**Background**

Builders of 3D printers, engravers and small instruments need a miniature linear guide: a rail screwed to the machine bed, with a short carriage that carries the moving table. A separate belt or screw drives the table. The guide alone must hold it in every direction except along the rail. We plan 100,000 guides a year.

**Goals**

- At least 90 mm of stroke between stops that keep the carriage on the rail during transport. They may come out when the guide is mounted.
- A static load of 2,200 N down, up or sideways through the middle of the carriage, with no tipping moment.
- 5,000 km of travel under 300 N, at up to 1 m/s.
- No more than 3 N to push the carriage under a 200 N table load.
- No more than 0.01 mm of total vertical play.
- The carriage stays complete when taken off the rail for service.
- It can be lubricated without taking it apart.
- Works cost below 20 dollars a guide.

**Constraints**

- Rail, to fit existing beds: 9 mm wide, 6.5 mm high and 150 mm long. Eight holes of 3.5 mm at 20 mm pitch, the first 5 mm from the end, with counterbores 6 mm across and 3.5 mm deep for ISO 4762 M3 screws.
- Carriage, to fit existing tables: 20 mm wide, with its top 10 mm above the bed. Four M3 threads at 15 mm across by 10 mm along, with 3 mm of full thread.
- Carriage no longer than 35 mm over everything, and no heavier than 20 g.
- Surroundings: 0 to 60 °C, fine dust, mineral oil and grease.

The designer's answer:

**What the short carriage and the push force rule out**

A plain slide is the cheapest guide. At a friction coefficient of 0.15, a 200 N table needs 30 N to push, ten times the limit. The carriage has to roll.

Balls in a simple cage are the next idea. A cage moves half as far as the carriage, so 90 mm of stroke needs 45 mm of raceway beyond the length of the ball row. That alone exceeds the 35 mm carriage. The balls must therefore recirculate: out of the loaded row, round a turn, back through the carriage and in again.

**Two rows that hold in every direction**

Four rows with two-point contact would hold the table, each pair taking one vertical direction. But the carriage faces the rail over only 4.5 mm of height, or 2.25 mm a row. Return bores of 2.2 mm for 2 mm balls would all but touch, so the balls would have to be smaller. Four rows also double the ground grooves, which works against the 20 dollar aim.

I choose one row a side in a Gothic arch: two arcs with offset centres, so a ball touches each raceway twice, at 45 degrees. Two rows then resist down, up and sideways loads alike.

The balls are 2 mm, with arcs of 1.08 mm radius. Nine or ten stand in a row; the outer ones carry less, so I count eight. At 2,200 N each contact takes 2,200 / (2 × 8 × 0.707) = 195 N. I estimate a contact pressure of about 3,900 MPa, against a limit of 4,200 MPa.

For a given row length, pressure rises with the cube root of 1/diameter. So 1.5 mm balls would see about 4,300 MPa, and 1.2 mm balls more. Balls of 2.5 mm would push the rail's grooves too close to its screw counterbores.

**Hard steel where the balls run**

The rail is bearing steel 100Cr6, hardened through. The body is case-hardening steel 16MnCr5, hard at the raceways and tougher inside. Aluminium would save weight but dent at these pressures.

Under an upward load the balls spread the body's legs while the table screws pull outside them. The moment in the middle of the body is 1,100 N × (4.05 + 2.6) mm = 7,300 N mm. Over a section 18.9 mm long and 2.9 mm thick, bending and tension together give about 300 MPa. The quenched core yields at about 600 MPa.

The last 2 mm of each body raceway is eased by up to 0.02 mm, so a ball takes up its load gradually.

**A return path inside a 5.1 mm leg**

The return bore is 2.2 mm, 3.2 mm outside the loaded row. This leaves 0.8 mm of steel to the side of the body and about 1.1 mm to the raceway. The table's M3 holes end 0.4 mm above the bore, after 3 mm of full thread and the tap's lead.

Each circuit has room for 47.1 mm of balls. Twenty-three take up 46 mm and leave about half a ball free; a twenty-fourth does not fit.

**Turning the balls at the ends**

At 1 m/s the balls travel at 0.5 m/s, and about 240 a second enter each turn. They need a smooth, round passage. A channel of 2.2 mm bore turns them at 1.6 mm radius. A scoop reaches into the rail's raceway, and its nose lifts each ball out.

In one moulding, the inside of the turn would trap the core. I split it: a return cap holds the outer half, and a 0.8 mm guide plate holds a half-round bridge for the inner side. Both are acetal, which slides well and stands oil. In steel the two ends would weigh about 5 g instead of 1 g and take the carriage over 20 g.

**Keeping the balls in off the rail**

A solid lip beside each row would need room between rail and body, where there is only 0.4 mm. Instead, a 0.3 mm stainless spring wire runs in a slot at the bottom of the rail's raceway, 0.1 mm from the balls and from the slot's floor. Between the wire and the edge of the body's raceway the gap is 1.46 mm, too small for a 2 mm ball.

The slot costs strength. At the screw holes it leaves 0.4 mm of wall to the counterbore.

**Dust, oil and transport**

A nitrile seal on each end wipes the rail's top, sides and raceways with a lip 0.25 mm thick. A 0.3 mm steel core keeps it flat and takes the screw heads, so no rubber lies in the clamp. A 1.2 mm hole admits an oiler's needle, and a groove in the cap leads the oil to both turns.

The transport stops are TPU plugs in the two end counterbores. They cost no extra holes and come out when the rail is screwed down.

**Processes for 100,000 a year**

Rail and body start as cold-drawn profiles, so little metal is cut away. That asks for one constant section in each. Holes are drilled and threads tapped while the steel is soft; the raceways are ground after hardening. The raceways suit a formed wheel that finishes each arch in one pass.

Caps, plates and plugs are injection moulded, with openings along the mould's pull. Seal cores are stamped, seals moulded onto them, and wires bent in one plane.

**Bought parts**

These are 46 balls and four M1.6 × 6 stainless pan head screws. Balls are sorted by size, and one lot is chosen for each carriage to set its play. This replaces any adjusting mechanism and serves the cost aim.

**Order of assembly**

1. Peg a guide plate and a cap onto each end of the body.
2. Spread the wires and let their ends into the caps.
3. Add the seals on their cores and run the screws in lightly.
4. Press 23 balls into each circuit, past the middle of the wire.
5. Feed in the rail, which centres the seals, and tighten the screws to 0.03 N m.
6. Press in the plugs.

**Check against the brief**

- Stroke: met, 140 − 5.9 − 29.9 = 104.2 mm between the plugs, against 90 mm.
- Stops that hold in transport: to be tested. I estimate 10 N to pull out an oiled plug, but only 2.5 N at the loosest fit. If that fails the test, the plug's ring must be larger.
- Static load: to be tested. Ball pressure and body stress are within limits, but the 0.4 mm rail wall needs proof under upward load. Its bending stress must be worked out first; if it is too high, the slot must be shallower and the wire thinner. One rail screw may then see 2,200 / 5.03 = 437 MPa, so it should be class 8.8 or better.
- Life: to be tested. With an estimated dynamic rating of 1,860 N for 50 km, (1,860 / 300)³ × 50 gives 11,900 km.
- Speed: to be tested.
- Push force: to be tested. Rolling at 0.005 × 200 N plus about 0.3 N of seal drag gives 1.3 N.
- Play: to be tested. The nominal 0.001 mm at each contact gives about 0.006 mm in total.
- Carriage complete off the rail: to be tested. The wires hold the balls' weight, but a hard knock may push one out, so their holding force must be worked out.
- Lubrication in place: met, from either end.
- Rail and table interfaces: met, all as asked. Rail 9 × 6.5 × 150 mm, eight 3.5 mm holes at 20 mm pitch from 5 mm, counterbores 6 × 3.5 mm; carriage 20 mm wide, top at 10 mm, four M3 at 15 × 10 mm with 3 mm of full thread.
- Carriage length: met, 29.9 mm over the seal lips, against 35 mm.
- Carriage mass: met, about 17 g against 20 g: body 13.6 g, balls 1.5 g, the rest 2 g.
- Temperature, dust and oil: to be tested. Acetal, nitrile and TPU suit the heat and oil.
- Cost: not costed. Two rows, drawn profiles and sorted balls serve it. A shop that must grind the arches as many narrow flats will miss it: I estimate 28 dollars a guide for that grinding alone. A quote for formed wheels is still needed.

Some weak spots stay open. A side load at the table's face also tips the carriage: 2,200 N × 5.8 mm is 12.8 N m, above the 11.8 N m I estimate it can hold. The brief excludes tipping moments; if they do occur, the body must be longer. A table screw that is too long can break into a return bore, so the mounting instructions must limit its reach to 3 mm. Creep in the acetal will relax some of the end screws' clamp; what remains at 60 °C must be calculated. The plugs guard only against handling, so the machine needs its own limits. Where chips fly, it also needs a cover.

design.py (build123d, millimetres) builds the pieces and their assembly, and ends with product, the parts list, where each made piece names the folder of its shop programs. Its other words: bodies: what moves as one, the first standing still; joins: how the copies of a body hold; joints: a tree, each at 0 in the pose drawn; flexible: thin and springy; stops: copies that meet at the end of a range; order: each copy with the way it comes from, and how far; show: about six seconds of the product at work; stands: false if it is held, hung or bolted down; mounted: what a wall, door or bench holds; part_of: the larger machine; carries: the load of its use; yearly: how many are made in a year; spec: the ratings, loads, sizes and flows of such a product.

FILE: design.py
"""Miniature linear guide, size 9: a 150 mm rail along Y and a short carriage on two circuits of balls."""
from math import asin, cos, pi, sin

from build123d import *


# Rail: standard face "mini rail 9", for ISO 4762 M3 screws
RAIL_W, RAIL_H, RAIL_L, RAIL_CHAMFER, END_CHAMFER = 9, 6.5, 150, 0.3, 0.2
HOLES, PITCH, HOLE_D, CBORE_D, CBORE_DEPTH, CBORE_CSK = 8, 20, 3.5, 6, 3.5, 6.4
END_HOLE_Y = (HOLES - 1) * PITCH / 2
SLOT_W, SLOT_X = 0.8, 3.4  # width and floor of the wire slots

# Ball circuits
BALL_D, BALLS = 2, 23  # in each circuit
RACE_X, RACE_Z = 4.9, 4.2  # centre of a loaded row
ARCH_R, CONTACT, RACE_PLAY = 0.54 * BALL_D, 45, 0.001  # Gothic arch, and the play at each contact
TURN_R, RETURN_D, MOUTH_D = 1.6, 2.2, 2.5  # turn, return bore, and the lead-in of bores and raceways
CROWN, CROWN_L = 0.02, 2  # relief at the ends of the body's raceways, which loads each ball gradually
TURN_X, RETURN_X = RACE_X + TURN_R, RACE_X + 2 * TURN_R

# Body: standard face "mini block 9"
BODY_W, BODY_L, TOP_Z, BOTTOM_Z, BODY_CHAMFER = 20, 18.9, 10, 2, 0.4
BAND_W, BAND_DEPTH = 9, 0.3  # relief between the two lands
MARK_Z, MARK_W, MARK_DEPTH = 5.6, 0.4, 0.15  # groove that marks the datum side
CHANNEL_W, CHANNEL_Z, CHANNEL_R = 9.8, 6.8, 1
MOUNT_X, MOUNT_Y, MOUNT_D, MOUNT_CORE, MOUNT_CSK = 15, 10, 3, 2.5, 3.3
MOUNT_TAPPED, MOUNT_DRILLED = 3.5, 4.3  # 3 of full thread and the lead of a bottoming tap

# End screws: M1.6 x 6 micro pan heads, which clamp seal core, cap and guide plate to the body
SCREW_X, SCREW_Z, SCREW_D, SCREW_PITCH, SCREW_L, HEAD_D, HEAD_H = 5.2, 8, 1.6, 0.35, 6, 2.8, 1.3
CROSS_L, CROSS_W, CROSS_DEPTH, HEAD_R = 1.6, 0.4, 0.6, 0.5
SCREW_HOLE, SCREW_TAPPED, SCREW_DRILLED = 1.8, 3, 3.6

# Guide plate and return cap; lengths along the rail count from the body's face
CAP_W, CAP_TOP, CAP_BOTTOM, CAP_CHAMFER, DRAFT = 19.8, 9.6, 2.1, 1, 0.5
PLATE_T, CAP_END, SEAM = 0.8, 3.8, 0.1
CAP_GAP = 0.2  # clear of the rail
SCOOP_START, NOSE_START = 1.7, 1.2  # blunt ends of a scoop, and of its nose in the wire slot
PEG_X, PEG_Z, PEG_HOLE, PEG_L, PEG_PLAY, PEG_LEAD, PEG_DRILLED = 8.2, 8, 1.5, 1, 0.05, 0.2, 1.5
HOLLOW_XS, HOLLOW_L, HOLLOW_W, HOLLOW_DEPTH = (2.2, 7.9), 1.6, 1.2, 1.6  # against sink
OIL_D = 1.2
OILWAY_W, OILWAY_DEPTH, OILWAY_R, OILWAY_X, BYPASS_D = 0.6, 0.6, 1, 7.7, 2.4

# Retaining wire: a staple that floats unstressed in the caps' grooves
WIRE_D, WIRE_R, WIRE_X, TANG_X, TANG_L, WIRE_GROOVE = 0.3, 0.6, 3.65, 9.1, 1.2, 0.5
WIRE_SIDE_PLAY, WIRE_END_PLAY = 0.05, 0.2  # each way
WIRE_END = CAP_END - WIRE_END_PLAY - WIRE_D / 2

# End seal: rubber bonded to a steel core, which lies bare at the back, in the screws' seats and in the dimples
SEAL_T, SEAL_R, SEAT_D, NOTCH_W, NOTCH_DEPTH, DIMPLE_X, DIMPLE_D = 1.2, 0.3, 2.9, 2, 0.4, 7.6, 1.4
CORE_T, CORE_W, CORE_TOP, CORE_BOTTOM, CORE_CHAMFER, CORE_R = 0.3, 18, 9.35, 3, 1.2, 0.3
CORE_GAP_W, CORE_GAP_Z = 11, 6.9  # the core's opening for the rail
LIP_T, LIP_L, LIP_ROOT, TAB_PLAY = 0.25, 0.5, 0.15, 0.1  # the last two are gaps to the rail
LIP_PRESS = 0.08  # the lip slants outward; its tip is drawn into the rail, which bends it aside

# Stop plug
PLUG_D, PLUG_PROUD, PLUG_BORE, PLUG_R = 5.9, 2.8, 3, 0.4
BARB_D, BARB_LEAD, BARB_LAND, PLUG_FLOOR = 6.3, 1.6, 1.4, 1.2  # a ring on the hollow wall grips the hole
PLUG_L = CBORE_DEPTH + PLUG_PROUD

CARRIAGE_Y = 5
CARRIAGE_L = BODY_L + 2 * (CAP_END + SEAL_T + LIP_L)
STROKE = 2 * END_HOLE_Y - PLUG_D - CARRIAGE_L
TURN_L = pi * BALL_D / (2 * asin(BALL_D / 2 / TURN_R))  # the length of row that a turn holds
BALL_PITCH = 2 * (BODY_L + TURN_L) / BALLS
# The balls' places, in pitches from the middle of the loaded row; the farthest is filled first
PLACES = sorted((k - BALLS // 2 for k in range(BALLS)), key=abs, reverse=True)
ON_BASE = (Align.CENTER, Align.MIN)
STANDING = (Align.CENTER, Align.CENTER, Align.MIN)
HALVES = [Rot(0, 0, 0), Rot(0, 0, 180)]
ENDS = [half * Plane.XZ.offset(BODY_L / 2).location for half in HALVES]  # the body's near and far face


def pair(x, *rest):
    """A place and its mirror image across the rail."""
    return Locations((x, *rest), (-x, *rest))


def raceways(grow=0):
    """The room of both loaded rows: four arcs with offset centres, which meet each ball at the contact angle."""
    with BuildSketch() as arch:
        Circle(BALL_D)
        for centre in PolarLocations(ARCH_R - BALL_D / 2, 4, CONTACT).locations:
            with Locations(centre):
                Circle(ARCH_R + RACE_PLAY + grow, mode=Mode.INTERSECT)
    with BuildSketch() as rows:
        with pair(RACE_X, RACE_Z):
            add(arch.sketch)
    return rows.sketch


def wire_slots(inset):
    with BuildSketch() as slots:
        with pair((RAIL_W / 2 + SLOT_X) / 2 + inset, RACE_Z):
            Rectangle(RAIL_W / 2 - SLOT_X, SLOT_W - 2 * inset)
    return slots.sketch


def rail_section(stock=0):
    """With stock for grinding, this is the drawn bar."""
    with BuildSketch() as section:
        with Locations((0, RAIL_H / 2)):
            Rectangle(RAIL_W + 2 * stock, RAIL_H + 2 * stock)
        chamfer(section.vertices(), RAIL_CHAMFER + 2 * stock)
        add([raceways(-stock), wire_slots(stock)], mode=Mode.SUBTRACT)
    return section.sketch


def body_section(stock=0):
    """With stock for grinding on lands, sides and raceways, this is the drawn bar."""
    with BuildSketch() as section:
        with Locations((0, BOTTOM_Z)):
            Rectangle(BODY_W + 2 * stock, TOP_Z - BOTTOM_Z + stock, align=ON_BASE)
        chamfer(section.vertices().group_by(Axis.Y)[-1], BODY_CHAMFER + 2 * stock)
        chamfer(section.vertices().group_by(Axis.Y)[0], BODY_CHAMFER + stock)
        RectangleRounded(CHANNEL_W, 2 * CHANNEL_Z, CHANNEL_R, mode=Mode.SUBTRACT)
        add(raceways(-stock), mode=Mode.SUBTRACT)
        with Locations((0, TOP_Z + (stock - BAND_DEPTH) / 2)):
            Trapezoid(BAND_W + 2 * stock, BAND_DEPTH + stock, 45, rotation=180, mode=Mode.SUBTRACT)
        with Locations((BODY_W / 2, MARK_Z)):
            Rectangle(2 * MARK_DEPTH, MARK_W, mode=Mode.SUBTRACT)
    return section.sketch


def rail_room(gap):
    """The rail's outline above the carriage's underside, grown by a gap."""
    with BuildSketch() as room:
        with Locations((0, CAP_BOTTOM)):
            Rectangle(RAIL_W + 2 * gap, RAIL_H + gap - CAP_BOTTOM, align=ON_BASE)
        chamfer(room.vertices().group_by(Axis.Y)[-1], RAIL_CHAMFER + gap / 2)
        with pair(RACE_X, RACE_Z):
            Circle(BALL_D / 2 - gap, mode=Mode.SUBTRACT)
    return room.sketch


def end_outline(gap):
    """Outline of guide plate, cap and seal: a U that follows the rail, with a tongue in each raceway."""
    with BuildSketch() as outline:
        with Locations((0, CAP_BOTTOM)):
            Rectangle(CAP_W, CAP_TOP - CAP_BOTTOM, align=ON_BASE)
        chamfer(outline.vertices().group_by(Axis.Y)[-1], CAP_CHAMFER)
        chamfer(outline.vertices().group_by(Axis.Y)[0], BODY_CHAMFER)
        add(rail_room(gap), mode=Mode.SUBTRACT)
    return outline.sketch


def make_rail():
    with BuildPart() as rail:
        Box(RAIL_W, RAIL_L, RAIL_H, align=STANDING)
        chamfer(rail.edges().filter_by(Plane.XZ), END_CHAMFER)
        with BuildSketch(Plane.XZ):
            add(rail_section())
        extrude(amount=RAIL_L / 2, both=True, mode=Mode.INTERSECT)
        with Locations([half * Plane.XZ.offset(RAIL_L / 2).location for half in HALVES]):
            with pair(RACE_X, RACE_Z, -MOUTH_D / 2):
                Cone(0, MOUTH_D / 2, MOUTH_D / 2, align=STANDING, mode=Mode.SUBTRACT)
        with Locations((0, 0, RAIL_H)), GridLocations(0, PITCH, 1, HOLES):
            Hole(HOLE_D / 2)
            CounterSinkHole(CBORE_D / 2, CBORE_CSK / 2, CBORE_DEPTH, 90)
    return rail.part


def make_body():
    with BuildPart() as body:
        with BuildSketch(Plane.XZ):
            add(body_section())
            with pair(RETURN_X, RACE_Z):
                Circle(RETURN_D / 2, mode=Mode.SUBTRACT)
        extrude(amount=BODY_L / 2, both=True)
        with Locations((0, 0, TOP_Z)), GridLocations(MOUNT_X, MOUNT_Y, 2, 2):
            CounterSinkHole(MOUNT_D / 2, MOUNT_CSK / 2, MOUNT_TAPPED, 90)
            Hole(MOUNT_CORE / 2, MOUNT_DRILLED)
        with Locations(*ENDS):
            with pair(SCREW_X, SCREW_Z):
                Hole(SCREW_D / 2, SCREW_TAPPED)
                Hole((SCREW_D - SCREW_PITCH) / 2, SCREW_DRILLED)
            with pair(PEG_X, PEG_Z):
                Hole(PEG_HOLE / 2, PEG_DRILLED)
            for x in (RACE_X, RETURN_X):
                with pair(x, RACE_Z, -MOUTH_D / 2):
                    Cone(0, MOUTH_D / 2, MOUTH_D / 2, align=STANDING, mode=Mode.SUBTRACT)
        for end in ENDS:  # crowning
            for side in (0, 1):
                for depth, relief in ((CROWN_L, 0), (0, CROWN)):
                    with BuildSketch(Plane(end).offset(-depth)):
                        add(raceways(relief).faces().sort_by(Axis.X)[side])
                loft(ruled=True, mode=Mode.SUBTRACT)
    return body.part


def turn_rooms(cored=False):
    """Both U-turns of one end; cored, they take in their middles."""
    with BuildPart() as rooms:
        with BuildSketch():
            with Locations((RETURN_X, RACE_Z)):
                Circle(RETURN_D / 2)
                if cored:
                    Rectangle(TURN_R, RETURN_D, align=(Align.MAX, Align.CENTER))
        revolve(axis=Axis((TURN_X, 0, 0), (0, -1, 0)), revolution_arc=180)
        mirror(about=Plane.YZ)
    return rooms.part


def make_guide_plate():
    """The face that meets the body lies on z = 0; y is the height above the rail's foot."""
    with BuildPart() as plate:
        extrude(end_outline(CAP_GAP), PLATE_T)
        rim = plate.edges().group_by(Axis.Z)[-1]
        chamfer([e for e in rim if abs(e.center().X) > TURN_X or e.center().Y > SCREW_Z], SEAM)
        add(turn_rooms(), mode=Mode.SUBTRACT)  # leaves a half-round bridge, the inside of each turn
        with pair(SCREW_X, SCREW_Z, PLATE_T):
            Hole(SCREW_HOLE / 2)
        with pair(PEG_X, PEG_Z, PLATE_T):
            Hole(PEG_HOLE / 2)
    return plate.part


def oilway():  # groove from the inlet to both turns, with a ring round each screw
    with BuildPart() as groove:
        with BuildSketch(Plane.XY.offset(PLATE_T)):
            with BuildLine():
                FilletPolyline((0, SCREW_Z), (SCREW_X, SCREW_Z), (OILWAY_X, RAIL_H), (OILWAY_X, RACE_Z), radius=OILWAY_R)
            trace(line_width=OILWAY_W)
            with Locations((SCREW_X, SCREW_Z)):
                Circle(BYPASS_D / 2)
            mirror(about=Plane.YZ)
        extrude(amount=OILWAY_DEPTH, dir=(0, 0, 1))
    return groove.part


def make_return_cap():
    """The turns' axes lie on z = 0, the body's face; y is the height above the rail's foot."""
    seat_x, seat_w = (WIRE_X + TANG_X) / 2, TANG_X - WIRE_X - WIRE_D - 2 * WIRE_SIDE_PLAY
    with BuildPart() as cap:
        with BuildSketch(Plane.XY.offset(PLATE_T)):
            add(end_outline(CAP_GAP))
        extrude(amount=CAP_END - PLATE_T, taper=DRAFT)
        with pair(RACE_X, RACE_Z):  # the tongues are cut back to scoops, and each gets a nose
            Cylinder(BALL_D / 2, SCOOP_START, align=STANDING, mode=Mode.SUBTRACT)
        with pair(seat_x, RACE_Z, NOSE_START):
            Box(seat_w, WIRE_GROOVE, CAP_END - NOSE_START, align=STANDING)
        add(turn_rooms(cored=True), mode=Mode.SUBTRACT)
        add(oilway(), mode=Mode.SUBTRACT)
        with BuildSketch(Plane.XZ.offset(-RACE_Z)):  # grooves round the seats of the wires' ends
            with pair(seat_x, WIRE_END - TANG_L - WIRE_END_PLAY):
                Rectangle(seat_w + 2 * WIRE_GROOVE, CAP_END, align=ON_BASE)
            with pair(seat_x, 0):
                RectangleRounded(seat_w, 2 * (WIRE_END - WIRE_END_PLAY) - WIRE_D, WIRE_R, mode=Mode.SUBTRACT)
        extrude(amount=WIRE_GROOVE / 2, both=True, mode=Mode.SUBTRACT)
        with BuildSketch(Plane.XY.offset(CAP_END)):
            for x in HOLLOW_XS:
                with pair(x, SCREW_Z):
                    SlotOverall(HOLLOW_L, HOLLOW_W)
        extrude(amount=-HOLLOW_DEPTH, taper=DRAFT, mode=Mode.SUBTRACT)
        with pair(SCREW_X, SCREW_Z, CAP_END):
            Hole(SCREW_HOLE / 2)
        with Locations((0, SCREW_Z, CAP_END)):
            Hole(OIL_D / 2)
        with pair(PEG_X, PEG_Z, -PEG_L):
            Cylinder((PEG_HOLE - PEG_PLAY) / 2, PEG_L + PLATE_T, align=STANDING)
        chamfer(cap.edges().group_by(Axis.Z)[0], PEG_LEAD)
    return cap.part


def wire_path():
    y = BODY_L / 2 + WIRE_END
    with BuildLine() as path:
        FilletPolyline((TANG_X, TANG_L - y), (TANG_X, -y), (WIRE_X, -y), (WIRE_X, y), (TANG_X, y), (TANG_X, y - TANG_L),
                       radius=WIRE_R)
    return path.wire()


def make_retaining_wire():
    path = wire_path()
    with BuildPart() as wire:
        with BuildSketch(Plane(path @ 0, z_dir=path % 0)):
            Circle(WIRE_D / 2)
        sweep(path=path)
    return wire.part


def core_outline():
    with BuildSketch() as outline:
        with Locations((0, CORE_BOTTOM)):
            Rectangle(CORE_W, CORE_TOP - CORE_BOTTOM, align=ON_BASE)
        Rectangle(CORE_GAP_W, 2 * CORE_GAP_Z, mode=Mode.SUBTRACT)
        chamfer(outline.vertices().filter_by_position(Axis.Y, RAIL_H, CAP_TOP), CORE_CHAMFER)
        fillet(outline.vertices(), CORE_R)
    return outline.sketch


def make_seal_core():
    with BuildPart() as core:
        extrude(core_outline(), CORE_T)
        with pair(SCREW_X, SCREW_Z, CORE_T):
            Hole(SCREW_HOLE / 2)
        with Locations((0, SCREW_Z, CORE_T)):
            Hole(OIL_D / 2)
    return core.part


def make_end_seal():
    """The face that meets the cap lies on z = 0; y is the height above the rail's foot."""
    with BuildPart() as seal:
        with BuildSketch():  # with tabs that shut the wire slots
            add([end_outline(LIP_ROOT), wire_slots(TAB_PLAY)])
        extrude(amount=SEAL_T)
        rim = seal.edges().group_by(Axis.Z)[-1]
        fillet([e for e in rim if abs(e.center().X) > TURN_X or e.center().Y > SCREW_Z], SEAL_R)
        for z, gap in ((SEAL_T, LIP_ROOT), (SEAL_T + LIP_L, -LIP_PRESS)):  # root and tip of the wiping lip
            with BuildSketch(Plane.XY.offset(z)):
                add(rail_room(gap + LIP_T))
                add(rail_room(gap), mode=Mode.SUBTRACT)
        loft(ruled=True)
        extrude(core_outline(), CORE_T, mode=Mode.SUBTRACT)
        with BuildSketch(Plane.XY.offset(SEAL_T)):  # notch that leads the oiler's needle to the inlet
            with Locations((0, CAP_TOP)):
                SlotCenterToCenter(2 * (CAP_TOP - SCREW_Z), NOTCH_W, rotation=90)
        extrude(amount=-NOTCH_DEPTH, mode=Mode.SUBTRACT)
        with pair(SCREW_X, SCREW_Z, SEAL_T):
            Hole(SEAT_D / 2, SEAL_T - CORE_T)
        with pair(DIMPLE_X, RACE_Z, SEAL_T):
            Hole(DIMPLE_D / 2)
        with Locations((0, SCREW_Z, SEAL_T)):
            Hole(OIL_D / 2)
    return seal.part


def make_stop_plug():
    with BuildPart() as plug:
        Cylinder(PLUG_D / 2, PLUG_L, align=STANDING)
        Cone(PLUG_D / 2, BARB_D / 2, BARB_LEAD, align=STANDING)
        with Locations((0, 0, BARB_LEAD)):
            Cylinder(BARB_D / 2, BARB_LAND, align=STANDING)
        with BuildSketch(Plane.XY.offset(PLUG_L)):
            Circle(PLUG_BORE / 2)
        extrude(amount=PLUG_FLOOR - PLUG_L, taper=2 * DRAFT, mode=Mode.SUBTRACT)
        fillet(plug.edges().group_by(Axis.Z)[-1], PLUG_R)
    return plug.part


def make_screw():
    with BuildPart() as screw:
        Cylinder(HEAD_D / 2, HEAD_H, align=STANDING)
        fillet(screw.edges().sort_by(Axis.Z)[-1], HEAD_R)
        with Locations((0, 0, -SCREW_L)):
            Cylinder(SCREW_D / 2, SCREW_L, align=STANDING)
        with BuildSketch(Plane.XY.offset(HEAD_H)):  # cross recess with straight walls
            Rectangle(CROSS_L, CROSS_W)
            Rectangle(CROSS_W, CROSS_L)
        extrude(amount=-CROSS_DEPTH, mode=Mode.SUBTRACT)
    return screw.part


def make_ball():
    with BuildPart() as ball:
        Sphere(BALL_D / 2)
    return ball.part


def circuit(place):
    """A point of one circuit; places rise through the far turn, and fall through the near one, to the return bore."""
    past = abs(place) * BALL_PITCH - BODY_L / 2
    turned = min(max(past, 0), TURN_L)
    angle = pi * turned / TURN_L
    y = BODY_L / 2 - abs(past - turned) + TURN_R * sin(angle)
    return Vector(TURN_X - TURN_R * cos(angle), y if place > 0 else -y, RACE_Z)


def way_out(place, side):
    """A ball is pressed in past the wire at the middle of its row, and pushed round by those that follow."""
    steps = 3 * abs(place)
    passed = [circuit(place * k / steps) for k in reversed(range(steps))]
    turn = [p for p in passed if abs(p.Y) > (BODY_L - BALL_D) / 2]
    points = [circuit(place), *turn, circuit(0), Vector(0, 0, RACE_Z), Vector(0, 0, -RACE_Z)]
    return [[side * (b - a).X, side * (b - a).Y, (b - a).Z] for a, b in zip(points, points[1:]) if a != b]


if __name__ == "__main__":
    plate, cap, core, seal = make_guide_plate(), make_return_cap(), make_seal_core(), make_end_seal()
    wire, plug, screw, ball = make_retaining_wire(), make_stop_plug(), make_screw(), make_ball()
    at = Pos(0, CARRIAGE_Y, 0)
    assembly = Compound(children=[
        Location() * make_rail(),  # Rail-1
        at * make_body(),  # Body-1
        *[at * end * plate for end in ENDS],  # Guide plate
        *[at * end * cap for end in ENDS],  # Return cap
        *[at * end * Pos(0, 0, CAP_END) * core for end in ENDS],  # Seal core
        *[at * end * Pos(0, 0, CAP_END) * seal for end in ENDS],  # End seal
        *[at * end * Pos(x, SCREW_Z, CAP_END + CORE_T) * screw for end in ENDS for x in (SCREW_X, -SCREW_X)],  # Screw
        *[at * half * Pos(0, 0, RACE_Z) * wire for half in HALVES],  # Retaining wire
        *[at * half * Pos(circuit(place)) * ball for half in HALVES for place in PLACES],  # Ball
        *[half * Pos(0, -END_HOLE_Y, RAIL_H - CBORE_DEPTH) * plug for half in HALVES],  # Stop plug
    ])

BALL_WAYS = {f"Ball-{k + 1}": way for k, way in enumerate(way_out(place, side) for side in (1, -1) for place in PLACES)}
NEAR, FAR = [0, -1, 0], [0, 1, 0]
TRAVEL = [-STROKE / 2 - CARRIAGE_Y, STROKE / 2 - CARRIAGE_Y]

product = {
    "name": "Miniature linear guide, size 9",
    "yearly": 100000,
    "pieces": {
        "Rail": {"folder": "rail", "material": "bearing steel 100Cr6", "finish": "ground steel",
                 "inside": "blackened steel"},  # the holes are black, the raceways bright
        "Body": {"folder": "body", "material": "case-hardening steel 16MnCr5", "finish": "ground steel"},
        "Guide plate": {"folder": "guide_plate", "material": "acetal (POM)", "finish": "#22b47c plastic"},
        "Return cap": {"folder": "return_cap", "material": "acetal (POM)", "finish": "#22b47c plastic"},
        "Seal core": {"folder": "seal_core", "material": "steel DC01", "finish": "blackened steel"},
        "End seal": {"folder": "end_seal", "material": "rubber NBR", "finish": "#f2424a plastic"},  # red rubber
        "Retaining wire": {"folder": "retaining_wire", "material": "stainless spring steel 301",
                           "finish": "stainless steel", "flexible": True},
        "Stop plug": {"folder": "stop_plug", "material": "TPU", "finish": "#d4501e plastic"},
        "Screw": {"bought": f"micro pan head screw M{SCREW_D}x{SCREW_L}, cross recess", "finish": "stainless steel",
                  "material": "stainless steel 304",
                  "threads": [{"male": True, "d": SCREW_D, "pitch": SCREW_PITCH, "from": [0, 0, 0], "to": [0, 0, -SCREW_L]}]},
        "Ball": {"bought": f"BALL {BALL_D}"},  # one sorted lot for each carriage: its size sets the play
    },
    "bodies": {
        "rail": ["Rail-1", "Stop plug-1", "Stop plug-2"],
        "carriage": ["Body-1", *BALL_WAYS,
                     *[f"{piece}-{k}" for piece in ("Guide plate", "Return cap", "Seal core", "End seal", "Retaining wire")
                       for k in (1, 2)],
                     *[f"Screw-{k}" for k in (1, 2, 3, 4)]],
    },
    "joins": [*[[f"Stop plug-{k}", "Rail-1", "press"] for k in (1, 2)],
              *[[f"End seal-{k}", f"Seal core-{k}", "overmould"] for k in (1, 2)],
              *[[f"Retaining wire-{k}", f"Return cap-{n}", "snap"] for k in (1, 2) for n in (1, 2)]],
    "joints": [{"name": "travel", "type": "slide", "on": "rail", "moves": "carriage",
                "at": [0, CARRIAGE_Y, RACE_Z], "axis": FAR, "range": TRAVEL}],
    "stops": [{"joint": "travel", "at": TRAVEL[0], "between": ["End seal-1", "Stop plug-1"]},
              {"joint": "travel", "at": TRAVEL[1], "between": ["End seal-2", "Stop plug-2"]}],
    "order": [
        {"put": ["Body-1"]},
        *[{"put": [f"{piece}-{k}"], "from": way, "travel": 8}
          for k, way in ((1, NEAR), (2, FAR)) for piece in ("Guide plate", "Return cap")],
        {"put": ["Retaining wire-1"], "path": [[-6, 0, 0], [0, 0, -8]]},  # held spread until its tangs are over their pockets
        {"put": ["Retaining wire-2"], "path": [[6, 0, 0], [0, 0, -8]]},
        {"group": "near seal", "steps": [{"put": ["Seal core-1"]}, {"put": ["End seal-1"], "from": NEAR, "travel": 8}]},
        {"put": ["@near seal"], "from": NEAR, "travel": 8},
        {"put": ["Screw-1", "Screw-2"], "from": NEAR, "travel": 12},
        {"group": "far seal", "steps": [{"put": ["Seal core-2"]}, {"put": ["End seal-2"], "from": FAR, "travel": 8}]},
        {"put": ["@far seal"], "from": FAR, "travel": 8},
        {"put": ["Screw-3", "Screw-4"], "from": FAR, "travel": 12},
        *[{"put": [name], "path": way} for name, way in BALL_WAYS.items()],
        {"put": ["Rail-1"], "from": NEAR, "travel": 95},  # it centres the seals; then the screws get 0.03 N m
        {"put": ["Stop plug-1", "Stop plug-2"], "from": [0, 0, 1], "travel": 10},
    ],
    "show": [{"move": {"travel": TRAVEL[0]}, "seconds": 1.5}, {"move": {"travel": TRAVEL[1]}, "seconds": 3},
             {"move": {"travel": 0}, "seconds": 1.5}],
    "stands": False,  # in use the rail is screwed to a bed
    "mounted": ["Rail-1"],
    "part_of": "linear axis of a small machine",
    "carries": [{"on": ["Body-1"], "newtons": 1860}],  # dynamic rating
    "spec": {"size": [BODY_W, RAIL_L, TOP_Z], "grams": 74,
             "mates": [["Rail-1", "mini rail 9"], ["Body-1", "mini block 9"]],
             "work": [{"drive": "travel", "by": "finger", "out": "travel", "travel": round(STROKE)}],
             # static rating: down, up, and sideways in the plane of the balls, where it adds no roll moment
             "loads": [{"on": "Body-1", "newtons": 2550, "way": way, "at": [x, CARRIAGE_Y, z]} for way, x, z in
                       (([0, 0, -1], 0, TOP_Z), ([0, 0, 1], 0, TOP_Z), ([1, 0, 0], -BODY_W / 2, RACE_Z))]},
}
